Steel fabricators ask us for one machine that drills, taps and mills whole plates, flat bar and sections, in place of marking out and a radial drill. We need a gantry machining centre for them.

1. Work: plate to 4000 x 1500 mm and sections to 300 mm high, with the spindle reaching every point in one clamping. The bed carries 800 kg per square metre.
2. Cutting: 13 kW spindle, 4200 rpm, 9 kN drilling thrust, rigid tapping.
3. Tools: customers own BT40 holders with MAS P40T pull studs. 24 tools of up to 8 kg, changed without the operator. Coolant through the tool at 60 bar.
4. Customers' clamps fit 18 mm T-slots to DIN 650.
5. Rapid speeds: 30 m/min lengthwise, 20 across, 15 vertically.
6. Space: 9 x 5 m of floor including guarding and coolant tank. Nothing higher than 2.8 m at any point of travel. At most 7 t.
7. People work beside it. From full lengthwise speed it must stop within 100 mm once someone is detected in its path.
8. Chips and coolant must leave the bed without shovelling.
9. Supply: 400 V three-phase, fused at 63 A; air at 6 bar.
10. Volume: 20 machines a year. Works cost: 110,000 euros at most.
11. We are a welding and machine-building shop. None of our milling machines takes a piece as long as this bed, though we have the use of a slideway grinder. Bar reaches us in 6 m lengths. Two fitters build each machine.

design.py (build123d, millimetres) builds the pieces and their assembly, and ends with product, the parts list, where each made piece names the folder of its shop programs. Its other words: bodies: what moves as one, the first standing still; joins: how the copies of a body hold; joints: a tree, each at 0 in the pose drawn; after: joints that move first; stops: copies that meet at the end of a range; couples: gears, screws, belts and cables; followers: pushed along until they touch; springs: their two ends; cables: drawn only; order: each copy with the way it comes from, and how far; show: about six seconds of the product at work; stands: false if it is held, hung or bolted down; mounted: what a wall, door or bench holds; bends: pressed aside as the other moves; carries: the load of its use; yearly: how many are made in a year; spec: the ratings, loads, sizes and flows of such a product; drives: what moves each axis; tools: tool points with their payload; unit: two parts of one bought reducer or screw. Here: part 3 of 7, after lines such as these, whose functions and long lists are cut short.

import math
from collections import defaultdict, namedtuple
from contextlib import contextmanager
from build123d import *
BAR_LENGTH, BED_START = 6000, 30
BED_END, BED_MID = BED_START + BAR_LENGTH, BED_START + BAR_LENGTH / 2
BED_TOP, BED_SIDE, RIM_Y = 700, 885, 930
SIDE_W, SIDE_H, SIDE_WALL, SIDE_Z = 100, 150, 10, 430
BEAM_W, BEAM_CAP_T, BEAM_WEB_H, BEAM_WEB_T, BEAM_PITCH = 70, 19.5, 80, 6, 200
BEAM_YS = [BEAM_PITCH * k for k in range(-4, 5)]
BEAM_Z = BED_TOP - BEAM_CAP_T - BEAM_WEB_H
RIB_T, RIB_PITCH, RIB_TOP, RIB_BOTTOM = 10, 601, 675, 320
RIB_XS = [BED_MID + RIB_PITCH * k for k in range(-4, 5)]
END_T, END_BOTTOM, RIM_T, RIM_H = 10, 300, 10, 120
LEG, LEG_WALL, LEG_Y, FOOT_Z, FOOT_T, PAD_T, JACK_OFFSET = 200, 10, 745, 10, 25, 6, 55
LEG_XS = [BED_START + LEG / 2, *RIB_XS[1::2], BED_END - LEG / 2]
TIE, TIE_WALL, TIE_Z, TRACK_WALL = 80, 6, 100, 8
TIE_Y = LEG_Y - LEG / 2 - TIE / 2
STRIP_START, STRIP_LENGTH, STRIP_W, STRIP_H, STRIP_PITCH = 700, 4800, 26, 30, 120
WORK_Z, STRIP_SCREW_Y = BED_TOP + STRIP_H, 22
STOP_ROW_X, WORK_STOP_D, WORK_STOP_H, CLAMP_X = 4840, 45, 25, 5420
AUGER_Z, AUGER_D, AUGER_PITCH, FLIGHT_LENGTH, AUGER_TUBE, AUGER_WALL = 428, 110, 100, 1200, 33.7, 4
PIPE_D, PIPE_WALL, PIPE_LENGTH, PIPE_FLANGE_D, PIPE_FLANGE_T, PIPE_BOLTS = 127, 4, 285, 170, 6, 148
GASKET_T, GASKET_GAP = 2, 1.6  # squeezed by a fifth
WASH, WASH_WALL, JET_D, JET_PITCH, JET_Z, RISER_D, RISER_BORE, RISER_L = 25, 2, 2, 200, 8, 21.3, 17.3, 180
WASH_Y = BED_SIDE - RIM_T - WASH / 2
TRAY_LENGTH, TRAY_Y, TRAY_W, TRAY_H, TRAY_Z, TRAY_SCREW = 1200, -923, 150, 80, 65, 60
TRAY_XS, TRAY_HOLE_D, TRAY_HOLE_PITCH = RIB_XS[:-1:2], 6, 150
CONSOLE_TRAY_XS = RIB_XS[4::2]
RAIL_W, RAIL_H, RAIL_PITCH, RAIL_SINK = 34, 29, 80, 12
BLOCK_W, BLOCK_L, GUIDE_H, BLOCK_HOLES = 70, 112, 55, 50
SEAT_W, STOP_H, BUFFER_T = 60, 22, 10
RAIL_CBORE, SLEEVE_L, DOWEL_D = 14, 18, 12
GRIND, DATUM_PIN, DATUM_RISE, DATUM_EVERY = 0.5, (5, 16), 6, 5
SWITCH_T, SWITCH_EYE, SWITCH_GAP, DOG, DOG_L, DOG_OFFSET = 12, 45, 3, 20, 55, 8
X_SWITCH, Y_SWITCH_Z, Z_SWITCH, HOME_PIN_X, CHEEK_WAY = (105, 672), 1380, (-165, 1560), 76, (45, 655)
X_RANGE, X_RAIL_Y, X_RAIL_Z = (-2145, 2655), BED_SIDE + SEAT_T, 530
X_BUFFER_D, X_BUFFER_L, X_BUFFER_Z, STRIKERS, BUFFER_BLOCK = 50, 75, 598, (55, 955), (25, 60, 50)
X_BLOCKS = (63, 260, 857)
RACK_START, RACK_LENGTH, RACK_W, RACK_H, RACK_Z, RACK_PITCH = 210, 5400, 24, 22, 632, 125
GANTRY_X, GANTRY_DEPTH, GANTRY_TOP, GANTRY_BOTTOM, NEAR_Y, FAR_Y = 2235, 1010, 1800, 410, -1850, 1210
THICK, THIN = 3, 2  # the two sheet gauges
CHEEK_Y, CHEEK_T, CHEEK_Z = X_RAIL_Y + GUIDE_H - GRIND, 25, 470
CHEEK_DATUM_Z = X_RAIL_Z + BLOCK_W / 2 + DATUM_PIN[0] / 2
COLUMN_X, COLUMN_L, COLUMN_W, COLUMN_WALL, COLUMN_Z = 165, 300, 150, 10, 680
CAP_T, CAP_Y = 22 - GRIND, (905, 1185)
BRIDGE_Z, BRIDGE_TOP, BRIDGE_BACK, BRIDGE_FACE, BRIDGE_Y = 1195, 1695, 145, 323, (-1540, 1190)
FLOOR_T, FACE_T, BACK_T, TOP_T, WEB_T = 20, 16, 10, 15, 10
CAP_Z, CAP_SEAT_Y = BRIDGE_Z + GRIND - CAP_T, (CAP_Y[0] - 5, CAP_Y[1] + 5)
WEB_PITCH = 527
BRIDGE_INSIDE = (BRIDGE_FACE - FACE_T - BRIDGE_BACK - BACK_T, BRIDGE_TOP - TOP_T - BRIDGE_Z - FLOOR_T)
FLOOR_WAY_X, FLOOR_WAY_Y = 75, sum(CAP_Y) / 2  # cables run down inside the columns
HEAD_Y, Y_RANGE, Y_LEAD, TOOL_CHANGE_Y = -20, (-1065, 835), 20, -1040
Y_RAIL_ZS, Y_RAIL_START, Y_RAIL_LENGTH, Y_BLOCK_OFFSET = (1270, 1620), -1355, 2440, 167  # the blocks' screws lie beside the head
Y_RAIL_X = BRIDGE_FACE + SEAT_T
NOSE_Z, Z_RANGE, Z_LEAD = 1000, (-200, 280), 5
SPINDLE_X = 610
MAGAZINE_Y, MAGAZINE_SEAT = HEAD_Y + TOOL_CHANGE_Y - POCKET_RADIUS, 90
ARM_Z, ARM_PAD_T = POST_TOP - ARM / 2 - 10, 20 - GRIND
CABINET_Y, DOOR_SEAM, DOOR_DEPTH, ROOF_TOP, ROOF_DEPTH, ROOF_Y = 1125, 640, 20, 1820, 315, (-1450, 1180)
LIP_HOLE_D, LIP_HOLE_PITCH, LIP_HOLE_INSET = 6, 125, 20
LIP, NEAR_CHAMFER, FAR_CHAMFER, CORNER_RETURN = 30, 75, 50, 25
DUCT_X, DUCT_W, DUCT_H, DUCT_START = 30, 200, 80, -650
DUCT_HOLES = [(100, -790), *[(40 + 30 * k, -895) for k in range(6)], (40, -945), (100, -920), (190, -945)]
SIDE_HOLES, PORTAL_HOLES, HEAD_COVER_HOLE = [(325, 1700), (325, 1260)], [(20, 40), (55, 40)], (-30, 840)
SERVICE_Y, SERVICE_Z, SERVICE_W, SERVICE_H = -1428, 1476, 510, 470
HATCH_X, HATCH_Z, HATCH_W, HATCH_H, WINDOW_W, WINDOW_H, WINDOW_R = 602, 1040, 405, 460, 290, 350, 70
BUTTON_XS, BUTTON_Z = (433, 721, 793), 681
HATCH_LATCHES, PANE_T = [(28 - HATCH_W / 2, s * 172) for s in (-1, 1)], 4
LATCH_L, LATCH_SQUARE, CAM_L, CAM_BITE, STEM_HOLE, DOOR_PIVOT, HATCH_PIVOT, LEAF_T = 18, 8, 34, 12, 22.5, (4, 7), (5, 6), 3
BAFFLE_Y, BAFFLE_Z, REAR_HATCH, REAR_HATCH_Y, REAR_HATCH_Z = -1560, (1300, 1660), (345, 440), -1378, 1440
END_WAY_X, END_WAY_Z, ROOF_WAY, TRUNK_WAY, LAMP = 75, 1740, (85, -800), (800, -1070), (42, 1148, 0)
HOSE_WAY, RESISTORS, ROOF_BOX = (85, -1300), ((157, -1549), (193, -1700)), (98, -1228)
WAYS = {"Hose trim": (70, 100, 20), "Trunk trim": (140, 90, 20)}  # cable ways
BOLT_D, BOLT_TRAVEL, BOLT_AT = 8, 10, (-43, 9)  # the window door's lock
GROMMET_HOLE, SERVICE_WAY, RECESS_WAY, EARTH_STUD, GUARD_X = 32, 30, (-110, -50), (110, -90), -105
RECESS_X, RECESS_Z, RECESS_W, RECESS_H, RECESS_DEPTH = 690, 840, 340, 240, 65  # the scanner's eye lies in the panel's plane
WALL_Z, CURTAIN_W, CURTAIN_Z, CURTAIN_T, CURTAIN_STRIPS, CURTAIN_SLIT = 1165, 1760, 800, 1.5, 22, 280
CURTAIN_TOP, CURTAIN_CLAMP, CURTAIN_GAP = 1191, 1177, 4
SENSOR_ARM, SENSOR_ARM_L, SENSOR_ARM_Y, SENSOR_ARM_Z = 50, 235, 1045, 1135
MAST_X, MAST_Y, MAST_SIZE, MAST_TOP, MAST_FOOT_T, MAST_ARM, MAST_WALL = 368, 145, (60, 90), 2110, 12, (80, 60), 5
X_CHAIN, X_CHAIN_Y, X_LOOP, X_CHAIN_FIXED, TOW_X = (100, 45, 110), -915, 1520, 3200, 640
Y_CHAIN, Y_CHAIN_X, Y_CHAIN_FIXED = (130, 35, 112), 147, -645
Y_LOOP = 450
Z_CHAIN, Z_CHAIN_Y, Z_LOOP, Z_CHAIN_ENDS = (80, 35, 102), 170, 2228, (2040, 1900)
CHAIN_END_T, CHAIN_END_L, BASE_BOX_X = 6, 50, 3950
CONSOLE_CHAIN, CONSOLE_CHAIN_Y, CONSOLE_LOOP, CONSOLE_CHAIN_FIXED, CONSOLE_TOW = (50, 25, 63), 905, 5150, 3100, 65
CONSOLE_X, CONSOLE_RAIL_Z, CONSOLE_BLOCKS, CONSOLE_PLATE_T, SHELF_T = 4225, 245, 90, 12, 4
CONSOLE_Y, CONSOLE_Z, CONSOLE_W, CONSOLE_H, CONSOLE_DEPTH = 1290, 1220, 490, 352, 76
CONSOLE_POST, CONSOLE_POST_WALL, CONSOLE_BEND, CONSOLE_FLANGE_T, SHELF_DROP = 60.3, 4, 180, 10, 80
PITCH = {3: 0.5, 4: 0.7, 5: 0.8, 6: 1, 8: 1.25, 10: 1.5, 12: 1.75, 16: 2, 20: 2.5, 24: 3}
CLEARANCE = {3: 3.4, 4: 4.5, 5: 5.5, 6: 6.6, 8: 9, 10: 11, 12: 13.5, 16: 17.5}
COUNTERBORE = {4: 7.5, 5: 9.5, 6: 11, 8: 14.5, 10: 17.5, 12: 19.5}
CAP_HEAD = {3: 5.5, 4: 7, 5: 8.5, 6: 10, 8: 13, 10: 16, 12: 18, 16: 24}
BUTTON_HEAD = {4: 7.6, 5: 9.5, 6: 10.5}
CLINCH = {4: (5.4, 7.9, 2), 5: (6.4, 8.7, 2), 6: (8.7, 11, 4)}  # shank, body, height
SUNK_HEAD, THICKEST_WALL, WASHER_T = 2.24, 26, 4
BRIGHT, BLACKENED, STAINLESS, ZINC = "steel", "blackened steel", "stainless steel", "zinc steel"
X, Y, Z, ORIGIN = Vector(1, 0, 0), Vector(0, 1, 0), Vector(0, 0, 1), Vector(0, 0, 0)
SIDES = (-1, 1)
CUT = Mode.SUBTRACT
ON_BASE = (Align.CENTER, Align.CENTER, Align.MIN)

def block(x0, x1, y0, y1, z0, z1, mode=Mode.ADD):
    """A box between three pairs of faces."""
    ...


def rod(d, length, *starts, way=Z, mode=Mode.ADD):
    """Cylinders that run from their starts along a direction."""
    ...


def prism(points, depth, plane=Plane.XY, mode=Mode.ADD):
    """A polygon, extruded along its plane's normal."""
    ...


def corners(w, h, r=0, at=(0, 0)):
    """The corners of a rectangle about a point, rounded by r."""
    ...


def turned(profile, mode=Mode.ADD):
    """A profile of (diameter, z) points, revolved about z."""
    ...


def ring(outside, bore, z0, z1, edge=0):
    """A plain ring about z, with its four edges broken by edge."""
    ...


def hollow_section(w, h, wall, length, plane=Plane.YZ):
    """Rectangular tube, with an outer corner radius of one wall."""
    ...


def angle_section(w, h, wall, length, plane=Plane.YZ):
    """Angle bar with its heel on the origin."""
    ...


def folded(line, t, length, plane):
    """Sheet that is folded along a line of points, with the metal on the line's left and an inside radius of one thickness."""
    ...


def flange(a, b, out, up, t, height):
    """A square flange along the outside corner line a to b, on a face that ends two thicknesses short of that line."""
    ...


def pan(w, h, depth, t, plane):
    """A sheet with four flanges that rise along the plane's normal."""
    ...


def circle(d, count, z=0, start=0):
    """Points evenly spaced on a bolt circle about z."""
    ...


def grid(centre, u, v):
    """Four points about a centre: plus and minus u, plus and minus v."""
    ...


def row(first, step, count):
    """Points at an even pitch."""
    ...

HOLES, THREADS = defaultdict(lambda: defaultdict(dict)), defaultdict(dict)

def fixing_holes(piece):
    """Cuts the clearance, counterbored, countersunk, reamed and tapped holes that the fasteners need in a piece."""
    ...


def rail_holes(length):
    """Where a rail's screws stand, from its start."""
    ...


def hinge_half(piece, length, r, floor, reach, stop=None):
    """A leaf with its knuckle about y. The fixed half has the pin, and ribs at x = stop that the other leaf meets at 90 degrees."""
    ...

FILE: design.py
def make_duct():
    """Covers the cables between the cabinet and the Y chain."""
    with BuildPart() as part:
        folded([(DUCT_W, 0), (DUCT_W, DUCT_H), (0, DUCT_H), (0, 0)], THIN, DUCT_START - ROOF_Y[0] - THIN, Plane.XZ)
        rod(50, THIN, (ROOF_BOX[0] - DUCT_X, ROOF_BOX[1] - DUCT_START, DUCT_H), way=-Z, mode=CUT)
        rod(5, THIN, *[(x - DUCT_X, y - DUCT_START, DUCT_H) for x, y in DUCT_HOLES], way=-Z, mode=CUT)
        fixing_holes("Duct")
    return part.part


def make_duct_end():
    with BuildPart() as part:
        prism([(0, 0), (DUCT_W, 0), (DUCT_W, DUCT_H, 2 * THIN), (0, DUCT_H, 2 * THIN)], THIN, Plane.XZ)
        prism(corners(110, 40, 15, (DUCT_W / 2, DUCT_H / 2)), THIN, Plane.XZ, CUT)
    return part.part


def junction_box(piece, length, width, height):
    with BuildPart() as part:
        block(-length / 2 - 14, length / 2 + 14, -15, 15, 0, 3)
        Box(length, width, height - 12, align=ON_BASE)
        block(-length / 2 - 1, length / 2 + 1, -width / 2 - 1, width / 2 + 1, height - 12, height)
        fixing_holes(piece)
    return part.part


def make_roof_box():
    return junction_box("Roof box", 375, 125, 105)


def make_base_box():
    return junction_box("Base box", 300, 80, 110)


def make_saddle_box():
    return junction_box("Saddle box", 225, 80, 90)


def make_braking_resistor():
    with BuildPart() as part:
        block(-95, 95, -50, 50, 0, 3)
        Box(160, 128, 295, align=ON_BASE)
        for z in range(25, 280, 21):
            for s in SIDES:
                block(-70, 70, s * 61, s * 64, z, z + 9, CUT)
                block(s * 77, s * 80, -54, 54, z, z + 9, CUT)
        fixing_holes("Braking resistor")
    return part.part


def make_signal_lamp():
    with BuildPart() as part:
        turned([(0, -12), (22, -12), (22, 0), (40, 0), (40, 12), (28, 20), (28, 40), (46, 50), (46, 122), (42, 126), (0, 126)])
    return part.part


def make_push_button():
    with BuildPart() as part:
        turned([(0, -35), (20, -35), (20, -14), (22, -14), (22, 0), (32, 0), (32, 8), (24, 9), (24, 13), (0, 13)])
    return part.part


def make_stop_button():
    with BuildPart() as part:
        turned([(0, -35), (20, -35), (20, -14), (22, -14), (22, 0), (30, 0), (30, 8), (20, 8), (20, 14), (34, 14), (34, 22), (26, 26), (0, 26)])
    return part.part


def make_panel_nut():
    with BuildPart() as part:
        with BuildSketch():
            RegularPolygon(13.5, 6, major_radius=False)
            Circle(11, mode=CUT)
        extrude(amount=6)
    return part.part


# ---------------------------------------------------------------- housings

HOUSING_H = GANTRY_TOP - GANTRY_BOTTOM
NEAR_CORNER = NEAR_Y + NEAR_CHAMFER + CORNER_RETURN


def lip_holes(first, along, count):
    """A row of holes in a housing's top lip, for an optional roof."""
    rod(LIP_HOLE_D, THICK, *row(Vector(*first, HOUSING_H - THICK), along * LIP_HOLE_PITCH, count), mode=CUT)

def make_portal_panel():
    """Frames the opening for the work; the origin is its lower inner corner."""
    width, height = CABINET_Y - CHEEK_Y, BRIDGE_Z - GANTRY_BOTTOM
    with BuildPart() as part:
        prism([(0, 0), (width, 0), (width, height), (-230, height), (-230, height - 12), (0, height - 150)], THICK, Plane.YZ.offset(-THICK / 2))
        rod(20, THICK, (-THICK / 2, SENSOR_ARM_Y - CHEEK_Y, SENSOR_ARM_Z - GANTRY_BOTTOM), way=X, mode=CUT)
        rod(CLEARANCE[6], THICK, *[(-THICK / 2, y, z) for y, z in PORTAL_HOLES], way=X, mode=CUT)
        fixing_holes("Portal panel")
    return part.part


def deflector(side):
    """A scoop beside the opening that leads splashes back into the bed."""
    with BuildPart() as part:
        prism([(0, 2 * THIN), (0, 355), (-95, 355), (2 * THIN - 155, 135), (2 * THIN - 155, 2 * THIN)], THIN, Plane.XZ)
        flange((2 * THIN - 155, 0, 0), (0, 0, 0), -Z, -Y, THIN, 58)
        flange((-155, 0, 2 * THIN), (-155, 0, 135), -X, -Y, THIN, 58)
        if side < 0:
            mirror(about=Plane.XZ, mode=Mode.REPLACE)
    return part.part


def make_far_deflector():
    return deflector(1)


def make_near_deflector():
    return deflector(-1)


def make_near_front_panel():
    width = -CABINET_Y - NEAR_CORNER
    with BuildPart() as part:
        folded([(LIP, HOUSING_H), (0, HOUSING_H), (0, 0)], THICK, width, Plane.XZ)
        prism(corners(342, SERVICE_H - 60, 10, (SERVICE_Y + 50 + CABINET_Y, SERVICE_Z - GANTRY_BOTTOM)), THICK, Plane.YZ, CUT)
        fixing_holes("Near front panel")
    return part.part


def make_near_side_panel():
    end, back = GANTRY_DEPTH, FAR_CHAMFER
    with BuildPart() as part:
        folded([(0, NEAR_CORNER - NEAR_Y), (0, NEAR_CHAMFER), (NEAR_CHAMFER, 0), (end - back, 0), (end, back), (end, NEAR_CORNER - NEAR_Y)], THICK, HOUSING_H - 2 * THICK, Plane.XY)
        flange((NEAR_CHAMFER + 8, 0, HOUSING_H), (end - back - 8, 0, HOUSING_H), Z, Y, THICK, LIP)
        prism(corners(HATCH_W - 16, HATCH_H - 44, 5, (HATCH_X - 2, HATCH_Z - GANTRY_BOTTOM)), THICK, Plane.XZ.offset(-THICK), CUT)
        rod(STEM_HOLE, THICK, *[(x, 0, BUTTON_Z - GANTRY_BOTTOM) for x in BUTTON_XS], way=Y, mode=CUT)
        rod(LIP_HOLE_D, THICK, *[(x, 0, z - GANTRY_BOTTOM) for x, z in SIDE_HOLES], way=Y, mode=CUT)
        lip_holes((end - 110, LIP_HOLE_INSET), -X, 5)
        fixing_holes("Near side panel")
    return part.part


def make_near_rear_panel():
    with BuildPart() as part:
        folded([(0, 0), (0, HOUSING_H), (-LIP, HOUSING_H)], THICK, -CHEEK_Y - NEAR_CORNER, Plane.XZ)
        prism(corners(*REAR_HATCH, 10, (REAR_HATCH_Y + CHEEK_Y, REAR_HATCH_Z - GANTRY_BOTTOM)), THICK, Plane.YZ.offset(-THICK), CUT)
        rod(20, THICK, (0, CHEEK_Y - SENSOR_ARM_Y, SENSOR_ARM_Z - GANTRY_BOTTOM), way=-X, mode=CUT)
        lip_holes((-LIP_HOLE_INSET, -85), -Y, 6)
        fixing_holes("Near rear panel")
    return part.part


def make_rear_hatch():
    with BuildPart() as part:
        prism(corners(REAR_HATCH[0] + 50, REAR_HATCH[1] + 50, 6), THICK, Plane.YZ)
        fixing_holes("Rear hatch")
    return part.part


def make_near_floor():
    end, width = GANTRY_DEPTH - 2 * THICK, -CHEEK_Y - CHEEK_T - 10 - NEAR_Y - THICK
    with BuildPart() as part:
        prism([(0, width), (0, NEAR_CHAMFER - 1), (NEAR_CHAMFER - 1, 0), (end - FAR_CHAMFER + 1, 0), (end, FAR_CHAMFER - 1), (end, width)], THICK)
        prism(corners(*WAYS["Trunk trim"], (TRUNK_WAY[0] - THICK, TRUNK_WAY[1] - NEAR_Y - THICK)), THICK, mode=CUT)
    return part.part


def make_near_roof():
    width = ROOF_Y[0] - 2 - NEAR_Y
    with BuildPart() as part:
        prism([(0, width), (0, NEAR_CHAMFER), (NEAR_CHAMFER, 0), (ROOF_DEPTH + 20, 0), (ROOF_DEPTH + 20, width)], THICK)
        rod(20, THICK, *[(x - 50, y - NEAR_Y, 0) for x, y in RESISTORS], mode=CUT)
        fixing_holes("Near roof")
    return part.part


def make_baffle():
    """Stiffens the overhanging housing and screens the magazine's post."""
    with BuildPart() as part:
        folded([(-LIP, 0), (0, 0), (0, BAFFLE_Z[1] - BAFFLE_Z[0])], THICK, GANTRY_DEPTH - 2 * THICK, Plane.YZ)
    return part.part


def make_far_side_panel():
    end, c = GANTRY_DEPTH, FAR_CHAMFER
    with BuildPart() as part:
        folded([(end, CHEEK_Y - FAR_Y), (end, -c), (end - c, 0), (c, 0), (0, -c), (0, CABINET_Y - FAR_Y)], THICK, HOUSING_H - 2 * THICK, Plane.XY)
        flange((c + 8, 0, HOUSING_H), (end - c - 8, 0, HOUSING_H), Z, -Y, THICK, LIP)
        prism(corners(RECESS_W - 2 * THICK, RECESS_H - 2 * THICK, 5, (RECESS_X, RECESS_Z - GANTRY_BOTTOM)), THICK, Plane.XZ, CUT)
        rod(20, THICK, (end, SENSOR_ARM_Y - FAR_Y, SENSOR_ARM_Z - GANTRY_BOTTOM), way=-X, mode=CUT)
        lip_holes((end - 130, -LIP_HOLE_INSET), -X, 7)
        fixing_holes("Far side panel")
    return part.part


def make_scanner_recess():
    with BuildPart() as part:
        folded([(0, RECESS_H / 2), (-RECESS_DEPTH, RECESS_H / 2), (-RECESS_DEPTH, -RECESS_H / 2), (0, -RECESS_H / 2)], THICK, RECESS_W - 2 * THICK, Plane.YZ.offset(THICK - RECESS_W / 2))
        rod(GROMMET_HOLE, THICK, (RECESS_WAY[0], -RECESS_DEPTH, RECESS_WAY[1]), way=Y, mode=CUT)
        fixing_holes("Scanner recess")
    return part.part


def make_recess_side():
    with BuildPart() as part:
        block(-THICK / 2, THICK / 2, -RECESS_DEPTH, 0, -RECESS_H / 2, RECESS_H / 2)
    return part.part


def make_laser_scanner():
    with BuildPart() as part:
        block(-68, 68, 0, 5, 20, 70)
        prism([(-51, 0), (51, 0), (51, 105, 30), (-51, 105, 30)], 92)
        with Locations((0, 56, 92)):
            Cone(50, 44, 22, align=ON_BASE)
        rod(76, 30, (0, 56, 114))
        rod(92, 8, (0, 56, 144))
        block(-18, 18, 103, 105, 45, 80, CUT)
        fixing_holes("Laser scanner")
    return part.part


def make_rear_wall():
    height = GANTRY_TOP - WALL_Z
    with BuildPart() as part:
        block(-THIN, 0, -CHEEK_Y - LIP, CHEEK_Y + LIP, 2 * THIN, height - 2 * THIN)
        for z, out in ((0, -Z), (height, Z)):
            flange((0, 3 - CHEEK_Y, z), (0, CHEEK_Y - 3, z), out, -X, THIN, LIP)
        fixing_holes("Rear wall")
    return part.part


def make_curtain_angle():
    with BuildPart() as part:
        angle_section(30, 30, THICK, CURTAIN_W)
        fixing_holes("Curtain angle")
    return part.part


def make_curtain():
    """Soft PVC, slit into strips."""
    with BuildPart() as part:
        with BuildSketch():
            Rectangle(CURTAIN_W, CURTAIN_TOP - CURTAIN_Z, align=(Align.CENTER, Align.MIN))
            with GridLocations(CURTAIN_W / CURTAIN_STRIPS, 1, CURTAIN_STRIPS - 1, 1):
                SlotCenterToCenter(2 * CURTAIN_SLIT, CURTAIN_GAP, rotation=90, mode=CUT)
        extrude(amount=CURTAIN_T)
        fixing_holes("Curtain")
    return part.part


def make_curtain_bar():
    with BuildPart() as part:
        Box(CURTAIN_W, 25, 4, align=ON_BASE)
        fixing_holes("Curtain bar")
    return part.part


def make_service_plate():
    with BuildPart() as part:
        prism(corners(SERVICE_W, SERVICE_H, 5), THICK)
        rod(GROMMET_HOLE, THICK, Y * SERVICE_WAY, mode=CUT)
        fixing_holes("Service plate")
    return part.part


def make_lubrication_pump():
    with BuildPart() as part:
        block(-82, 82, 35, 60, 0, 3)
        prism([(-65, 0), (65, 0), (65, 110, 15), (-65, 110, 15)], 95, Plane.XZ.offset(-45))
        block(-68, 68, 45, 57, 0, 113)
        rod(62, 50, (-25, 57, 60), way=Y)
        rod(28, 18, (40, 57, 75), way=Y)
        fixing_holes("Lubrication pump")
    return part.part


def make_air_unit():
    with BuildPart() as part:
        block(-42, 42, -12, 12, 0, 3)
        block(-24, 24, -20, 20, 0, 52)
        rod(36, 150, (0, -95, 28), way=Y)
        rod(38, 70)
        fixing_holes("Air unit")
    return part.part


def make_pressure_switch():
    with BuildPart() as part:
        block(-46, 46, -10, 10, 0, 3)
        block(-30, 30, -32, 32, 0, 38)
        rod(20, 25, (0, 32, 19), way=Y)
        fixing_holes("Pressure switch")
    return part.part


def make_window_door():
    with BuildPart() as part:
        prism(corners(HATCH_W, HATCH_H, 5), THICK)
        prism(corners(WINDOW_W - 44, WINDOW_H - 44, WINDOW_R - 22), THICK, mode=CUT)
        rod(STEM_HOLE, THICK, *[(*p, 0) for p in HATCH_LATCHES], mode=CUT)
        fixing_holes("Window door")
    return part.part


def make_window_pane():
    with BuildPart() as part:
        prism(corners(WINDOW_W, WINDOW_H, WINDOW_R), PANE_T)
        fixing_holes("Window pane")
    return part.part


def make_window_frame():
    with BuildPart() as part:
        prism(corners(WINDOW_W, WINDOW_H, WINDOW_R), THICK)
        prism(corners(WINDOW_W - 44, WINDOW_H - 44, WINDOW_R - 22), THICK, mode=CUT)
        fixing_holes("Window frame")
    return part.part


def make_window_hinge():
    return hinge_half("Window hinge", 60, 5, -HATCH_PIVOT[1], 23, THICK + LEAF_T - HATCH_PIVOT[1])


def make_window_hinge_leaf():
    return hinge_half("Window hinge leaf", 60, 5, THICK - HATCH_PIVOT[1], 43)


def make_guard_switch():
    """Its spring holds the bolt in the door's keeper; its solenoid draws the bolt once spindle and magazine stand still."""
    y, z = BOLT_AT
    with BuildPart() as part:
        block(-30, 30, -30, 15, 0, 22)
        rod(BOLT_D + 0.1, 30, (0, -30, z), way=Y, mode=CUT)
        rod(BOLT_D + 4.1, 4 + BOLT_TRAVEL, (0, y + 31, z), way=Y, mode=CUT)
        fixing_holes("Guard switch")
    return part.part


def make_guard_bolt():
    y, z = BOLT_AT
    with BuildPart() as part:
        rod(BOLT_D, 35, (0, y, z), way=Y)
        rod(BOLT_D + 4, 4, (0, y + 31, z), way=Y)
    return part.part


def make_guard_keeper():
    with BuildPart() as part:
        block(-30, 30, -10, 10, 0, 22)
        rod(BOLT_D + 1, 12, (0, -10, BOLT_AT[1] + THICK), way=Y, mode=CUT)
        fixing_holes("Guard keeper")
    return part.part


def make_sensor_arm_foot():
    with BuildPart() as part:
        prism(corners(SENSOR_ARM + 36, SENSOR_ARM + 10, 4), THICK)
        rod(20, THICK, mode=CUT)
        fixing_holes("Sensor arm foot")
    return part.part


def make_sensor_arm():
    with BuildPart() as part:
        hollow_section(SENSOR_ARM, SENSOR_ARM, THICK, SENSOR_ARM_L, Plane.XY)
        fixing_holes("Sensor arm")
    return part.part


def make_arm_cap():
    with BuildPart() as part:
        prism(corners(SENSOR_ARM, SENSOR_ARM, THICK), THICK)
    return part.part


def make_arm_flag():
    with BuildPart() as part:
        prism(corners(SENSOR_ARM, 120, THICK, (0, SENSOR_ARM / 2 - 60)), THICK)
    return part.part


def make_beam_sensor():
    with BuildPart() as part:
        turned([(0, -25), (12, -25), (12, 0), (18, 0), (18, 8), (0, 8)])
    return part.part


# ---------------------------------------------------------------- energy chains

def energy_chain(piece, size, fixed, moving, pitch, closed=False):
    """Side bands and cross bars. The origin is the loop's centre; the fixed run lies below it along +x, the moving run above."""
    width, height, r = size

    def band(outer, inner, y):
        with BuildSketch(Plane.XZ.offset(-y)) as sketch:
            with BuildLine():
                Polyline((0, -outer), (fixed, -outer), (fixed, -inner), (0, -inner))
                ThreePointArc((0, -inner), (-inner, 0), (0, inner))
                Polyline((0, inner), (moving, inner), (moving, outer), (0, outer))
                ThreePointArc((0, outer), (-outer, 0), (0, -outer))
            make_face()
        return sketch.sketch

    middle, turns = r - height / 2, int(math.pi * (r - height) / pitch * 1.5)
    links = [Pos(x, 0, s * middle) for s, end in zip(SIDES, (fixed, moving)) for x in range(pitch // 2, pitch if closed else int(end) - 60, pitch)]
    links += [Rot(0, -180 * (k + 0.5) / turns, 0) * Pos(0, 0, middle) for k in range(turns)]
    with BuildPart() as part:
        extrude(band(r, r - height, width / 2), width, dir=-Y)
        extrude(band(r - 5, r - height + 4, width / 2 - 8), width - 16, dir=-Y, mode=CUT)
        with Locations(*links):
            Box(0.4 * pitch, width - 16, height + 6, mode=CUT)
        block(fixed - 40, fixed, 8 - width / 2, width / 2 - 8, height + 1 - r, -middle, CUT)
        fixing_holes(piece)
    return part.part


def chain_end(piece, size, moving, ear=0):
    """The bracket that clasps a chain's moving end, in the chain's own frame. ear: how far it reaches to one side."""
    width, height, r = size
    with BuildPart() as part:
        block(moving - CHAIN_END_L, moving, -width / 2 - 2.5, width / 2 + 2.5, r - height, r + CHAIN_END_T)
        block(moving - CHAIN_END_L, moving, 0, ear or width / 2, r + 0.1, r + CHAIN_END_T)
        block(moving - CHAIN_END_L, moving, -width / 2 - 0.1, width / 2 + 0.1, r - height, r + 0.1, CUT)
        fixing_holes(piece)
    return part.part


X_RUN, Y_RUN, Z_RUN = GANTRY_X + TOW_X + 30 - X_LOOP, Y_LOOP - HEAD_Y - MAST_Y + MAST_SIZE[1] / 2 + MAST_ARM[0], Z_LOOP - Z_CHAIN_ENDS[1]
CONSOLE_RUN = CONSOLE_LOOP - CONSOLE_X - CONSOLE_TOW


def make_x_chain():  # its moving run goes on to a tow bracket under the gantry
    return energy_chain("X chain", X_CHAIN, X_CHAIN_FIXED - X_LOOP, X_RUN, 66, closed=True)


def make_x_chain_end():
    return chain_end("X chain end", X_CHAIN, X_RUN)


def make_y_chain():
    return energy_chain("Y chain", Y_CHAIN, Y_LOOP - Y_CHAIN_FIXED, Y_RUN, 46)


def make_y_chain_end():
    return chain_end("Y chain end", Y_CHAIN, Y_RUN, Y_CHAIN[0] / 2 + 35)


def make_z_chain():
    return energy_chain("Z chain", Z_CHAIN, Z_LOOP - Z_CHAIN_ENDS[0], Z_RUN, 46)


def make_z_chain_end():
    return chain_end("Z chain end", Z_CHAIN, Z_RUN)


def make_console_chain():
    return energy_chain("Console chain", CONSOLE_CHAIN, CONSOLE_LOOP - CONSOLE_CHAIN_FIXED, CONSOLE_RUN, 30, closed=True)


def make_console_chain_end():
    return chain_end("Console chain end", CONSOLE_CHAIN, CONSOLE_RUN, -CONSOLE_CHAIN[0])


# ---------------------------------------------------------------- console

def make_console_carriage():
    with BuildPart() as part:
        prism(corners(2 * CONSOLE_BLOCKS + 100, 90, 8), CONSOLE_PLATE_T)
        rod(30, CONSOLE_PLATE_T, mode=CUT)
        fixing_holes("Console carriage")
    return part.part


CONSOLE_PATH = [(0, 0, 0), (0, CONSOLE_Y - BED_SIDE - GUIDE_H - CONSOLE_PLATE_T, 0),
                (0, CONSOLE_Y - BED_SIDE - GUIDE_H - CONSOLE_PLATE_T, CONSOLE_Z - SHELF_T - CONSOLE_FLANGE_T - CONSOLE_RAIL_Z)]


def make_console_post():
    """Passes under the gantry's housing and rises outside it."""
    with BuildPart() as part:
        with BuildLine():
            FilletPolyline(*CONSOLE_PATH, radius=CONSOLE_BEND)
        with BuildSketch(Plane.XZ):
            Circle(CONSOLE_POST / 2)
            Circle(CONSOLE_POST / 2 - CONSOLE_POST_WALL, mode=CUT)
        sweep()
    return part.part


def make_console_flange():
    with BuildPart() as part:
        prism(corners(125, 72, 10), CONSOLE_FLANGE_T)
        rod(30, CONSOLE_FLANGE_T, mode=CUT)
        fixing_holes("Console flange")
    return part.part


def make_keyboard_shelf():
    with BuildPart() as part:
        folded([(-34, -SHELF_T), (52, -SHELF_T), (52, -SHELF_DROP), (250, -SHELF_DROP), (250, 26 - SHELF_DROP)], SHELF_T, CONSOLE_W, Plane.YZ.offset(-CONSOLE_W / 2))
        rod(30, SHELF_T, way=-Z, mode=CUT)
        fixing_holes("Keyboard shelf")
    return part.part


def make_console_bar():
    """Welded between the housing's sides, it takes a push on the screen into the post."""
    with BuildPart() as part:
        prism(corners(CONSOLE_W - 2 * THIN, 50), CONSOLE_PLATE_T)
        rod(30, CONSOLE_PLATE_T, mode=CUT)
        fixing_holes("Console bar")
    return part.part


def make_console_housing():
    with BuildPart() as part:
        pan(CONSOLE_W, CONSOLE_H, CONSOLE_DEPTH - 8, THIN, Plane.XY)
        prism(corners(CONSOLE_W - 100, CONSOLE_H - 100, 8), THIN, mode=CUT)
        rod(30, THIN, (0, CONSOLE_H / 2, CONSOLE_DEPTH / 2), way=-Y, mode=CUT)
        fixing_holes("Console housing")
    return part.part


def make_console_cover():
    with BuildPart() as part:
        prism(corners(CONSOLE_W - 50, CONSOLE_H - 50, 5), THIN)
        fixing_holes("Console cover")
    return part.part


def make_touch_screen():
    with BuildPart() as part:
        prism(corners(CONSOLE_W, CONSOLE_H, 5), 8)
        block(THIN - CONSOLE_W / 2, CONSOLE_W / 2 - THIN, 30 - CONSOLE_H / 2, CONSOLE_H / 2 - 30, -35, 0)
        prism(corners(CONSOLE_W - 20, CONSOLE_H - 80), 1, Plane.XY.offset(7), CUT)
        rod(12, 8, (60, CONSOLE_H / 2 - 22, 0), mode=CUT)
        fixing_holes("Touch screen")
    return part.part


def make_keyboard():
    with BuildPart() as part:
        prism(corners(340, 140, 6), 14)
        with Locations((0, 0, 14)):
            with GridLocations(63, 24, 5, 5):
                Box(58, 19, 4)
        fixing_holes("Keyboard")
    return part.part


def make_stop_station():
    with BuildPart() as part:
        Box(76, 60, 195, align=ON_BASE)
        rod(22, 18, *[(0, 30, z) for z in (50, 95, 150)], way=Y)
        rod(42, 14, (0, 48, 150), way=Y)
        fixing_holes("Stop station")
    return part.part


# ---------------------------------------------------------------- standard fasteners

def socket(size, top, depth):
    """The hexagon socket in a screw's head."""
    with BuildSketch(Plane.XY.offset(top)) as hexagon:
        RegularPolygon(size / 2, 6, major_radius=False)
    extrude(hexagon.sketch, -depth, mode=CUT)


def make_cap_screw(d, length):
    with BuildPart() as part:
        turned([(0, -length), (d, -length), (d, 0), (CAP_HEAD[d], 0), (CAP_HEAD[d], d), (0, d)])
        socket(0.8 * d, d, 0.55 * d)
    return part.part


def make_button_screw(d, length):
    with BuildPart() as part:
        turned([(0, -length), (d, -length), (d, 0), (BUTTON_HEAD[d], 0), (0.9 * BUTTON_HEAD[d], 0.22 * d), (0.8 * d, 0.55 * d), (0, 0.55 * d)])
        socket(0.6 * d, 0.55 * d, 0.35 * d)
    return part.part


def make_sunk_screw(d, length):
    with BuildPart() as part:
        turned([(0, -length), (d, -length), (d, (1 - SUNK_HEAD) * d / 2), (SUNK_HEAD * d, 0), (0, 0)])
        socket(0.62 * d, 0, 0.4 * d)
    return part.part


def make_grub_screw(d, length):
    with BuildPart() as part:
        turned([(0, -length), (d - 1.2, -length), (d, 0.6 - length), (d, 0), (0, 0)])
        socket(d / 2, 0, 0.39 * length)
    return part.part


def nut(d, flats, height, collar=0):
    with BuildPart() as part:
        with BuildSketch():
            RegularPolygon(flats / 2, 6, major_radius=False)
            Circle(d / 2, mode=CUT)
        extrude(amount=height)
        if collar:
            ring(flats - 1.5, d, height, height + collar)
    return part.part


def make_nut_m5():
    return nut(5, 8, 4.7)


def make_nut_m8():
    return nut(8, 13, 6.8)


def make_nut_m10():
    return nut(10, 16, 8.4)


def make_locking_nut_m8():
    return nut(8, 13, 6.8, 2.4)


def clinch_nut(d):
    shank, body, height = CLINCH[d]
    with BuildPart() as part:
        turned([(d, -0.9), (shank, -0.9), (shank, 0), (body, 0), (body, height), (d, height)])
    return part.part


def make_clinch_nut_m4():
    return clinch_nut(4)


def make_clinch_nut_m5():
    return clinch_nut(5)


def make_clinch_nut_m6():
    return clinch_nut(6)


# ---------------------------------------------------------------- order of assembly

Copy = namedtuple("Copy", "piece name at body")
COPIES, BODIES, JOINS, SCREWS = defaultdict(list), defaultdict(list), [], {}
STEPS, MOVING, STEP_OF, ON_BENCH = [[]], ["bed"], {}, {}
STANDARDS = {"Cap": "ISO4762", "Button": "ISO7380", "Sunk": "ISO10642", "Grub": "ISO4026"}


def frame(origin, z=Z, x=None):
    """The place of a piece whose own z and x point as given."""
    return Plane(origin, x_dir=x, z_dir=z).location


def point(place, *local):
    """A point of a piece, in the machine's frame."""
    return (place * Pos(*local)).position


def copy_of(piece, place, body=None):
    copy = Copy(piece, f"{piece}-{len(COPIES[piece]) + 1}", place if isinstance(place, Location) else Pos(place), body or MOVING[-1])
    COPIES[piece].append(copy)
    BODIES[copy.body].append(copy.name)
    return copy


def step(copies, come, travel, **more):
    STEPS[-1].append({"put": [c.name for c in copies], **({"from": list(come), "travel": travel} if come else {}), **more})
    STEP_OF.update({c.name: (STEPS[-1], STEPS[-1][-1]) for c in copies})
    return copies


def put_all(piece, places, come=None, travel=300, body=None, **more):
    """One step of the order: copies of a piece come from a direction."""
    return step([copy_of(piece, place, body) for place in places], come, travel, **more)


def put(piece, place, come=None, travel=300, body=None, **more):
    return put_all(piece, [place], come, travel, body, **more)[0]


def put_unit(place, come, travel, *parts):
    """The parts of one bought unit, each as (piece, body), go in together."""
    return step([copy_of(piece, place, body) for piece, body in parts], come, travel)


@contextmanager
def group(name, come, travel, hook=None, **more):
    """What is built aside and goes in as one. hook: it arrives so far off its place, and slides home."""
    STEPS.append([])
    yield
    steps = STEPS.pop()
    way = {"path": [list(hook), list(come * travel)]} if hook else {"from": list(come), "travel": travel}
    STEPS[-1] += [{"group": name, "steps": steps}, {"put": ["@" + name], **way, **more}]


@contextmanager
def on(body):
    MOVING.append(body)
    yield
    MOVING.pop()


def join(how, first, *others):
    JOINS.extend([first.name, other.name, how] for other in others)


def hole(copy, seat, way, profile, thread=None):
    """Notes a hole of (diameter, depth) points in a piece, in the piece's own frame."""
    start, ahead = (point(copy.at.inverse(), p) for p in (seat, seat + way))
    key = tuple(round(v, 2) + 0 for v in (*start, *(ahead - start)))
    HOLES[copy.piece][tuple(profile)][key] = Plane(start, z_dir=ahead - start)
    if thread:
        d, z0, z1 = thread
        THREADS[copy.piece][key] = {"male": False, "d": d, "pitch": PITCH[d], "from": list(start + (ahead - start) * z0), "to": list(start + (ahead - start) * z1)}


def tapped(copy, seat, way, d, start, end, blind):
    """A tapped hole: through the wall, or blind, with the tap two pitches past the screw's tip and the drill three more."""
    pitch = PITCH[d]
    end = round(end + 2 * pitch) if blind else end
    beyond = [(round(d - pitch, 1), end), (round(d - pitch, 1), round(end + 3 * pitch))] if blind else []
    hole(copy, seat, way, [(d, start), (d, end if blind else start + THICKEST_WALL), *beyond], (d, start, end))


def fasten(kind, d, length, seats, way, through, into, grip=0, sink=0, blind=False, body=None):
    """Screws that bear at their seats and point along way. grip: the length before the thread; sink: the counterbore's depth.
    Cap screws are of class 12.9; those in turning parts go in with thread-locking adhesive."""
    piece = f"{kind} screw M{d}x{length}"
    SCREWS[piece] = {"bought": f"{STANDARDS[kind]} M{d}x{length}", "finish": BLACKENED if kind != "Button" else "zinc steel"}
    wide = CLEARANCE.get(d)
    for seat in seats:
        for k, copy in enumerate(through):
            head = [(COUNTERBORE[d], -sink), (COUNTERBORE[d], 0)] if sink and not k else []
            head = [(SUNK_HEAD * d, 0), (wide, (SUNK_HEAD * d - wide) / 2)] if kind == "Sunk" and not k else [*head, (wide, 0)]
            hole(copy, seat, way, [*head, (wide, grip + 1)])
        if into:
            tapped(into, seat, way, d, grip, length, blind)
    return put_all(piece, [frame(seat, -way) for seat in seats], -way, length + sink + 5, body)


def press_in(sheet, piece, d, places, out):
    """Clinch nuts or studs, pressed into a sheet on the bench, before that is fitted. out: the way that the sheet's far face looks."""
    if sheet.name not in ON_BENCH:
        steps, entry = STEP_OF[sheet.name]
        ON_BENCH[sheet.name] = [{"put": [sheet.name]}]
        steps.insert(steps.index(entry), {"group": "clinched " + sheet.name, "steps": ON_BENCH[sheet.name]})
        entry["put"][entry["put"].index(sheet.name)] = "@clinched " + sheet.name
    parts = [copy_of(piece, frame(place, out), sheet.body) for place in places]
    ON_BENCH[sheet.name].append({"put": [part.name for part in parts], "from": list(out), "travel": 12})
    join("press", sheet, *parts)
    for place in places:
        hole(sheet, place, out, [(d, -6), (d, 3)])


def sheet_screws(d, length, seats, way, through, sheet, grip, t=THICK, kind="Button", body=None):
    """Screws into clinch nuts behind a sheet that is too thin for a thread."""
    press_in(sheet, f"Clinch nut M{d}", CLINCH[d][0], [seat + way * (grip + t) for seat in seats], way)
    fasten(kind, d, length, seats, way, through, None, grip, body=body)


def dowel(piece, starts, way, *holders, d=DOWEL_D):
    """Dowels in reamed holes; each holder comes with the depths at which its hole begins and ends."""
    for pin in put_all(piece, [frame(start, way) for start in starts], -way, 50):
        for holder, near, far in holders:
            hole(holder, pin.at.position, way, [(d, near), (d, far)])
            join("press", pin, holder)


def datum_pins(spots, up, seat):
    """Pins that stand out of a ground seat, in holes that are reamed in line after grinding."""
    dowel("Datum pin", [spot + up * DATUM_RISE for spot in spots], -up, (seat, 0, DATUM_RISE + THICKEST_WALL), d=DATUM_PIN[0])


def rail_datum(seat, length):
    """The row of pins that a rail is pushed against while its screws are tightened."""
    spots = [point(seat.at, x, -(RAIL_W + DATUM_PIN[0]) / 2, 0) for x in rail_holes(length)[1::DATUM_EVERY]]
    datum_pins(spots, point(seat.at, Z) - seat.at.position, seat)


def mount_rail(piece, place, length, seat, every=1, free=()):
    """A rail on its seat, with its screws and their caps but those that the stops will take."""
    up = point(place, Z) - place.position
    rail = put(piece, place, up, 60)
    fasten("Cap", 8, 30, [point(place, x, 0, RAIL_H - RAIL_SINK) for x in rail_holes(length)[::every] if x not in free], -up, [], seat, RAIL_H - RAIL_SINK)
    join("press", rail, *put_all("Rail cap", [place * Pos(x, 0, RAIL_H) for x in rail_holes(length) if x not in free], up, 10))
    return rail


def mount_stops(rail, seat, ends):
    """A stop with its buffer on a screw of the rail at each end of the travel; returns the buffers."""
    up, buffers = point(rail.at, Z) - rail.at.position, []
    for x, turn in zip(ends, (0, 180)):
        place = rail.at * Pos(x, 0, RAIL_H) * Rot(0, 0, turn)
        put("Stop sleeve", place * Pos(0, 0, -RAIL_SINK), up, 30)
        with group(f"stop {len(COPIES['Rail stop']) + 1}", up, 40):
            stop = put("Rail stop", place)
            buffers.append(put("Buffer", place * Pos(RAIL_W / 2, 0, STOP_H / 2), point(place, X) - place.position, 20))
            join("glue", buffers[-1], stop)
        hole(stop, place.position, up, [(RAIL_CBORE, 0), (RAIL_CBORE, SLEEVE_L - RAIL_SINK + 0.5)])
        fasten("Cap", 8, 55, [point(place, 0, 0, STOP_H - 9)], -up, [stop], None, STOP_H - 9, 9)
        tapped(seat, point(rail.at, x, 0, RAIL_H - RAIL_SINK), -up, 8, RAIL_H - RAIL_SINK, 30, False)
    return buffers


def block_screws(guide, plate, thickness, sink=0):
    """Four M8 screws through a plate into a guide block."""
    up = point(guide.at, Z) - guide.at.position
    seats = [point(guide.at, p) for p in grid(Z * (GUIDE_H + thickness - sink), X * (BLOCK_HOLES / 2), Y * (BLOCK_HOLES / 2))]
    fasten("Cap", 8, 5 * round((thickness - sink + 9) / 5), seats, -up, [plate], guide, thickness - sink, sink, True)


def hinge_of(name, body, place, axis):
    return {"name": name, "type": "hinge", "on": body, "moves": name, "at": list(place.position), "axis": list(axis)}


def in_gantry(x, y, z):
    return Vector(GANTRY_X + x, y, z)


def in_saddle(x, y, z):
    return in_gantry(x, HEAD_Y + y, z)


def in_head(x, y, z):
    return in_saddle(SPINDLE_X + x, y, NOSE_Z + z)


# The bed: one MAG weldment. It is stress relieved at 600 C and straightened; its rail seats, rack seats and beams are ground and tapped in one setting;
# then it is painted, with those faces masked, and set on its jack screws.
leg_places = [(x, s * LEG_Y) for x in LEG_XS for s in SIDES]
pads = put_all("Levelling pad", [(x, y, 0) for x, y in leg_places])

with group("bed frame", Z, 100):
    side_members = {s: put("Side member", frame((BED_MID, s * (BED_SIDE - SIDE_W / 2), SIDE_Z + SIDE_H / 2), Z, X * s), Y * s if s > 0 else None) for s in SIDES}
    ribs = put_all("Cross rib", [(x - RIB_T / 2, 0, AUGER_Z) for x in RIB_XS], Z, 400)
    for rib in ribs:
        join("weld", rib, *side_members.values())
    pans = put_all("Chip pan", [(BED_START + RIB_PITCH * k, 0, AUGER_Z) for k in range(len(ribs) + 1)], Z, 400)
    for k, chip_pan in enumerate(pans):
        join("weld", chip_pan, *side_members.values(), *ribs[max(k - 1, 0):k + 1])
    for wear_bar in put_all("Wear bar", [Pos(BED_START, 0, AUGER_Z) * Rot(angle, 0, 0) for angle in (-45, 0, 45)], X, BAR_LENGTH + 50):
        join("weld", wear_bar, *pans)
    end_plates = [put("End plate", (BED_START - END_T, 0, AUGER_Z), -X), put("End plate", (BED_END, 0, AUGER_Z), X)]
    for end_plate, chip_pan in zip(end_plates, (pans[0], pans[-1])):
        join("weld", end_plate, chip_pan, *side_members.values())
    wash_risers = {}
    for s in SIDES:
        wash_pipe = put("Wash pipe", frame((BED_MID, s * WASH_Y, SIDE_Z + SIDE_H + WASH / 2), Z, X * s), Z, 150)
        wash_risers[s] = put("Wash riser", (BED_MID, s * WASH_Y, SIDE_Z + SIDE_H), -Z, RISER_L)
        join("weld", wash_pipe, side_members[s], wash_risers[s], *end_plates)
        join("weld", wash_risers[s], side_members[s])
    beam_webs = {s: put_all("Beam web", [(BED_START, y + s * (BEAM_W - BEAM_WEB_T) / 2, BEAM_Z) for y in BEAM_YS], Z) for s in SIDES}
    beams = put_all("Bed beam", [(BED_START, y, BED_TOP) for y in BEAM_YS], Z)
    for beam, *pair in zip(beams, *beam_webs.values()):
        join("weld", beam, *pair, *end_plates)
        for web in pair:
            join("weld", web, *end_plates, *ribs)
    channels = {}
    for turn in (90, -90):
        channels[turn] = put_all("Leg channel", [Pos(x, y, FOOT_Z + FOOT_T) * Rot(0, 0, turn) for x, y in leg_places], -Z, 450)
    feet = put_all("Foot plate", [(x, y, FOOT_Z) for x, y in leg_places], -Z, 50)
    long_ties = {s: put("Long tie", (BED_START, s * TIE_Y, TIE_Z), -Y * s, 100) for s in SIDES}
    for (x, y), first, second, foot in zip(leg_places, channels[90], channels[-90], feet):
        s = 1 if y > 0 else -1
        for channel in (first, second):
            join("weld", channel, side_members[s], foot, long_ties[s])
    cross_ties = put_all("Cross tie", [frame((x, TIE / 2 - TIE_Y, TIE_Z), Z, Y) for x in LEG_XS], -Z, 150)
    for tie in cross_ties:
        join("weld", tie, *long_ties.values())
    rail_seats, rack_seats, buffer_blocks = {}, {}, {}
    for s in SIDES:
        rim = put("Rim angle", frame((BED_START if s > 0 else BED_END, s * (BED_SIDE - RIM_T), BED_TOP), -Z, -X * s) * Pos(-BAR_LENGTH, 0, 0), Z)
        rail_seats[s] = put("X rail seat", frame((BED_MID + s * BAR_LENGTH / 2, s * X_RAIL_Y, X_RAIL_Z), Y * s, -X * s), Y * s, 100)
        rack_seats[s] = put("Rack seat", frame((RACK_START + RACK_LENGTH / 2, s * X_RAIL_Y, RACK_Z), Z, X * s), Y * s, 100)
        buffer_xs = [GANTRY_X + end + x + k * (BUFFER_BLOCK[0] + X_BUFFER_L) for k, end, x in zip(SIDES, X_RANGE, STRIKERS)]
        buffer_blocks[s] = put_all("Buffer block", [frame((x, s * BED_SIDE, X_BUFFER_Z), Z, X * s) for x in buffer_xs], Y * s, 100)
        join("weld", side_members[s], rim, rail_seats[s])
        join("weld", rim, rack_seats[s], *buffer_blocks[s])
        if s < 0:
            dog_xs = [GANTRY_X + X_SWITCH[0] + SWITCH_EYE + end + k * DOG_OFFSET for k, end in zip(SIDES, X_RANGE)]
            join("weld", rim, *put_all("Trip dog", [frame((x, -BED_SIDE, X_SWITCH[1]), -Y) for x in dog_xs], -Y, 80))
    for end_plate, x in zip(end_plates, (BED_START / 2, BED_END + BED_START / 2)):
        join("weld", end_plate, put("End rim", (x, 0, BED_TOP - RIM_T), Z, 50))
    track = put("Console track", (BED_START, (BED_SIDE + LEG_Y + LEG / 2) / 2, CONSOLE_RAIL_Z), Y, 100)
    join("weld", track, *channels[90][1::2])
    tray_places, tray_brackets = [(x, -1) for x in TRAY_XS] + [(x, 1) for x in CONSOLE_TRAY_XS], []
    for x, s in tray_places:
        ends = [x + k * (TRAY_LENGTH / 2 - TRAY_SCREW) for k in SIDES]
        tray_brackets.append(put_all("Tray bracket", [frame((end - s * 22, s * (LEG_Y + LEG / 2), TRAY_Z), -Z, Y * s) for end in ends], Y * s, 100))
        for bracket, end in zip(tray_brackets[-1], ends):
            leg = min(LEG_XS, key=lambda leg: abs(leg - end))
            join("weld", bracket, channels[90 if end < leg else -90][leg_places.index((leg, s * LEG_Y))])
    for foot, pad in zip(feet, pads):
        jacks = fasten("Grub", 24, 30, [point(pad.at, s * JACK_OFFSET, -s * JACK_OFFSET, PAD_T + 30) for s in SIDES], -Z, [], foot)
        join("rests", pad, *jacks)

# Chip auger, which lies on the wear bars, with its gear motor, and the outlet pipe
AUGER_AXIS = Vector(BED_END + END_T + GASKET_GAP, 0, AUGER_Z)
put("Flange gasket", frame((BED_END + END_T, 0, AUGER_Z), X, Z), X, 20)
put("Flange gasket", frame((BED_START - END_T, 0, AUGER_Z), -X, Z), -X, 20)
with group("auger", X, BAR_LENGTH + 400):
    with on("auger"):
        auger_tube = put("Auger tube", frame((0, 0, AUGER_Z), X, Z))
        for k in range(BAR_LENGTH // FLIGHT_LENGTH):
            join("weld", auger_tube, put("Auger flight", frame((FLIGHT_LENGTH * (BAR_LENGTH // FLIGHT_LENGTH - 1 - k) - 200, 0, AUGER_Z), X, Z), -X, BAR_LENGTH))
    auger_motor, auger_shaft = put_unit(frame(AUGER_AXIS, X, -Z), X, 120, ("Auger gear motor", "bed"), ("Auger drive shaft", "auger"))
    cross_bolts = [AUGER_AXIS - X * x + Z * (AUGER_TUBE / 2) for x in (60, 86)]
    fasten("Cap", 8, 45, cross_bolts, -Z, [auger_tube, auger_shaft], None, AUGER_TUBE, body="auger")
    put_all("Locking nut M8", [frame(p - Z * AUGER_TUBE, -Z) for p in cross_bolts], -Z, 20, "auger")
fasten("Cap", 8, 20, [point(auger_motor.at, p) for p in circle(PIPE_BOLTS, 4, 10, 45)], -X, [auger_motor], end_plates[1], 10 + GASKET_GAP)
with group("outlet", -X, 400):
    outlet_flange = put("Outlet flange", frame((BED_START - END_T - GASKET_GAP, 0, AUGER_Z), -X, Z))
    join("weld", outlet_flange, put("Outlet pipe", outlet_flange.at * Pos(0, 0, PIPE_FLANGE_T), -X, 50))
fasten("Cap", 8, 16, [point(outlet_flange.at, p) for p in circle(PIPE_BOLTS, 4, PIPE_FLANGE_T, 45)], X, [outlet_flange], end_plates[0], PIPE_FLANGE_T + GASKET_GAP)
pressure_pump = put("Pressure pump", (LEG_XS[0], -435, TIE_Z + TIE / 2), -X, 450)
fasten("Cap", 6, 12, [point(pressure_pump.at, 0, s * 98, 6) for s in SIDES], -Z, [pressure_pump], cross_ties[0], 6)
base_box = put("Base box", (BASE_BOX_X, -TIE_Y, TIE_Z + TIE / 2), -Y, 450)
fasten("Button", 5, 8, [point(base_box.at, s * 158, 0, 3) for s in SIDES], -Z, [base_box], long_ties[-1], 3)
BED_EARTH = point(base_box.at, 210, 0, 0)
fasten("Cap", 6, 8, [BED_EARTH], -Z, [], long_ties[-1])

# Slot strips, work stops and the column clamp
for beam, y in zip(beams, BEAM_YS):
    for s in SIDES:
        strips = [put(name, frame((STRIP_START + STRIP_LENGTH * (s < 0), y, BED_TOP), Z, X * s), Z, 50) for name in ("Slot spacer", "Slot strip")]
        first = Vector(STRIP_START + STRIP_PITCH / 2, y + s * STRIP_SCREW_Y, WORK_Z)
        fasten("Sunk", 10, 50, row(first, X * STRIP_PITCH, STRIP_LENGTH // STRIP_PITCH), -Z, strips[::-1], beam, STRIP_H)
t_nuts = put_all("T-nut", [(STOP_ROW_X, y, BED_TOP) for y in BEAM_YS], X, STRIP_START + STRIP_LENGTH - STOP_ROW_X + 30)
put_all("Work stop", [(STOP_ROW_X, y, WORK_Z) for y in BEAM_YS], Z, 50)
for t_nut, y in zip(t_nuts, BEAM_YS):
    fasten("Cap", 16, 50, [Vector(STOP_ROW_X, y, WORK_Z + WORK_STOP_H)], -Z, [], t_nut, WORK_STOP_H + STRIP_H - 22)
t_nut = put("T-nut", (CLAMP_X + 60, BEAM_YS[-1], BED_TOP), X, 60)
column_clamp = put("Column clamp", (CLAMP_X, BEAM_YS[-1], WORK_Z), Z, 50)
fasten("Cap", 16, 45, [point(column_clamp.at, 60, 0, 18)], -Z, [column_clamp], t_nut, 18 + STRIP_H - 22)

# X rails, racks, buffers and the chain trays
x_buffers, racks = {}, {}
for s in SIDES:
    rail_datum(rail_seats[s], BAR_LENGTH)
    mount_rail("Bed rail", frame((BED_START, s * X_RAIL_Y, X_RAIL_Z), Y * s, X), BAR_LENGTH, rail_seats[s])
    x_buffers[s] = []
    for k, carrier in zip(SIDES, buffer_blocks[s]):
        middle = point(carrier.at, 0, (CHEEK_Y - BED_SIDE) / 2, 0)
        x_buffers[s].append(put("X buffer", frame(middle - X * (k * BUFFER_BLOCK[0] / 2), -X * k), -X * k, 30))
        tapped(carrier, middle - X * (s * BUFFER_BLOCK[0] / 2), X * s, 10, 0, BUFFER_BLOCK[0], False)
    racks[s] = put("Rack", rack_seats[s].at, Y * s, 80)
    count = RACK_LENGTH // RACK_PITCH
    first = Vector(RACK_START + (RACK_LENGTH - RACK_PITCH * (count - 1)) / 2, s * (X_RAIL_Y + RACK_W - 7), RACK_Z + 13)
    fasten("Cap", 6, 30, row(first, X * RACK_PITCH, count), -Y * s, [racks[s]], rack_seats[s], RACK_W - 7, 7)
trays = [put("Chain tray", frame((x, -s * TRAY_Y, TRAY_Z), Z, -X * s), Y * s, 250) for x, s in tray_places]
for tray, brackets in zip(trays, tray_brackets):
    for bracket in brackets:
        sheet_screws(6, 12, [point(bracket.at, TRAY_W - 15, 22, -THICK)], -Z, [tray], bracket, THICK, 5)


def mount_switch(place, on_piece):
    """An inductive switch on two sunk screws."""
    up = point(place, Z) - place.position
    switch = put("Proximity switch", place, up, 15)
    fasten("Cap", 4, 16, [point(place, x, 0, SWITCH_T - 4.5) for x in (0, 20)], -up, [switch], on_piece, SWITCH_T - 4.5, 4.5, on_piece.piece != "Magazine post")
    return switch


def mount_distributor(place, on_piece):
    up = point(place, Z) - place.position
    distributor = put("Oil distributor", place, up, 20)
    fasten("Cap", 5, 25, [point(place, s * 30, 0, 16) for s in SIDES], -up, [distributor], on_piece, 16, blind=on_piece.piece == "Saddle")
    return distributor


# The gantry's legs, each on three guide blocks; seat and cap are ground square to each other after welding
x_blocks, strikers, cheeks, caps, arm_pads, distributors = {}, {}, {}, {}, {}, {}
for s in SIDES:
    x_blocks[s] = put_all("Guide block", [frame(in_gantry(x, s * X_RAIL_Y, X_RAIL_Z), Y * s, X) for x in X_BLOCKS], -X, GANTRY_X + X_BLOCKS[-1] + BLOCK_L, "gantry")
MOVING.append("gantry")
for s in SIDES:
    with group(f"leg {s + 2}", Y * s, 300):
        cheeks[s] = put("Near cheek" if s < 0 else "Far cheek", in_gantry(0, s * (CHEEK_Y + CHEEK_T / 2), CHEEK_Z))
        column = put("Column", in_gantry(COLUMN_X, s * (CHEEK_Y + CHEEK_T + COLUMN_W / 2), COLUMN_Z), Y * s, 100)
        caps[s] = put("Column cap", in_gantry((BRIDGE_FACE + THICK) / 2, s * FLOOR_WAY_Y, CAP_Z), Z, 100)
        arm_pads[s] = put("Arm pad", frame(in_gantry(COLUMN_X - COLUMN_L / 2, s * SENSOR_ARM_Y, SENSOR_ARM_Z), -X, -Y), -X, 20)
        join("weld", column, cheeks[s], caps[s], arm_pads[s])
        strikers[s] = put_all("Buffer block", [frame(in_gantry(x, s * CHEEK_Y, X_BUFFER_Z), Z, -X * s) for x in STRIKERS], -Y * s, 100)
        join("weld", cheeks[s], caps[s], *strikers[s])
        datum_pins([in_gantry(x, s * (CHEEK_Y + GRIND), CHEEK_DATUM_Z) for x in X_BLOCKS], -Y * s, cheeks[s])
        distributors[s] = mount_distributor(frame(in_gantry(230, s * (CHEEK_Y + CHEEK_T), 620), Y * s, X), cheeks[s])
        if s < 0:
            x_switch = mount_switch(frame(in_gantry(X_SWITCH[0], -CHEEK_Y, X_SWITCH[1]), Y, X), cheeks[s])
    for guide in x_blocks[s]:
        block_screws(guide, cheeks[s], CHEEK_T - GRIND)

# The box beam: welded round its webs and diagonals, closed by the back plate, stress relieved and ground
WEB_X, WEB_Z = BRIDGE_BACK + BACK_T + BRIDGE_INSIDE[0] / 2, BRIDGE_Z + FLOOR_T + BRIDGE_INSIDE[1] / 2
with group("bridge", Z, 200):
    bridge_floor = put("Bridge floor", in_gantry(0, 0, BRIDGE_Z))
    bridge_face = put("Bridge face", in_gantry(BRIDGE_FACE - FACE_T, 0, BRIDGE_Z + FLOOR_T), Z, 100)
    web_ys = [BRIDGE_Y[0] + 60, *[WEB_PITCH * k for k in (-2.1, -1, 0, 1, 2.1)]]
    webs = put_all("Bridge web", [in_gantry(WEB_X, y, WEB_Z) for y in web_ys], -X, 200)
    slope = math.degrees(math.atan2(BRIDGE_INSIDE[1], WEB_PITCH - WEB_T))
    diagonals = put_all("Bridge diagonal", [Pos(in_gantry(WEB_X, WEB_PITCH * (k - 1.5), WEB_Z)) * Rot(slope * (-1) ** k, 0, 0) for k in range(4)], -X, 200)
    bridge_top = put("Bridge top", in_gantry(BRIDGE_BACK, 0, BRIDGE_TOP - TOP_T), Z, 100)
    bridge_back = put("Bridge back", in_gantry(BRIDGE_BACK, 0, BRIDGE_Z + FLOOR_T), -X, 200)
    y_seats = put_all("Y rail seat", [frame(in_gantry(Y_RAIL_X, Y_RAIL_START, z), X, Y) for z in Y_RAIL_ZS], X, 100)
    magazine_pad = put("Magazine pad", in_gantry(BRIDGE_FACE, MAGAZINE_Y, ARM_Z), X, 50)
    dogs = put_all("Trip dog", [frame(in_saddle(BRIDGE_FACE, end + k * DOG_OFFSET, Y_SWITCH_Z - SWITCH_EYE), X) for k, end in zip(SIDES, Y_RANGE)], X, 60)
    join("weld", bridge_face, bridge_floor, bridge_top, *webs, *diagonals, *y_seats, magazine_pad, *dogs)
    join("weld", bridge_floor, bridge_back, *webs)
    join("weld", bridge_top, bridge_back)

# The screws' clearance lets each leg stand where its guide blocks put it; the dowels' holes are reamed through both once the gantry runs square
for s in SIDES:
    lines = [s * FLOOR_WAY_Y + k * 115 for k in SIDES]
    fasten("Cap", 16, 40, [in_gantry(x, y, CAP_Z) for x in (55, 195, 275) for y in lines], Z, [caps[s]], bridge_floor, CAP_T)
    dowel("Dowel", [in_gantry(115, y, CAP_Z) for y in lines], Z, (caps[s], -4, 44), (bridge_floor, -4, 44))

# The X chain lies in its tray; the near leg tows it
X_CHAIN_Z = TRAY_Z + THICK + X_CHAIN[2]
x_chain, x_chain_end = put_unit(Pos(X_LOOP, X_CHAIN_Y, X_CHAIN_Z), Z, 100, ("X chain", "bed"), ("X chain end", "gantry"))
sheet_screws(6, 12, [Vector(X_CHAIN_FIXED - 20, X_CHAIN_Y + s * 25, TRAY_Z + THICK + 5) for s in SIDES], -Z, [x_chain], trays[2], 5, body="bed")
tow = put("Tow bracket", in_gantry(TOW_X, -CHEEK_Y - CHEEK_T - 5, X_CHAIN_Z + X_CHAIN[2] + CHAIN_END_T), -Y, 150)
fasten("Cap", 8, 20, [point(tow.at, s * 35, 0, 210) for s in SIDES], Y, [tow], cheeks[-1], 5)
fasten("Button", 6, 10, [point(x_chain.at, X_RUN - CHAIN_END_L / 2, s * 25, X_CHAIN[2] + CHAIN_END_T + 5) for s in SIDES], -Z, [tow], x_chain_end, 5)

# X drives: the pinion passes through the cheek and slides into mesh under the rack
x_drives = {}
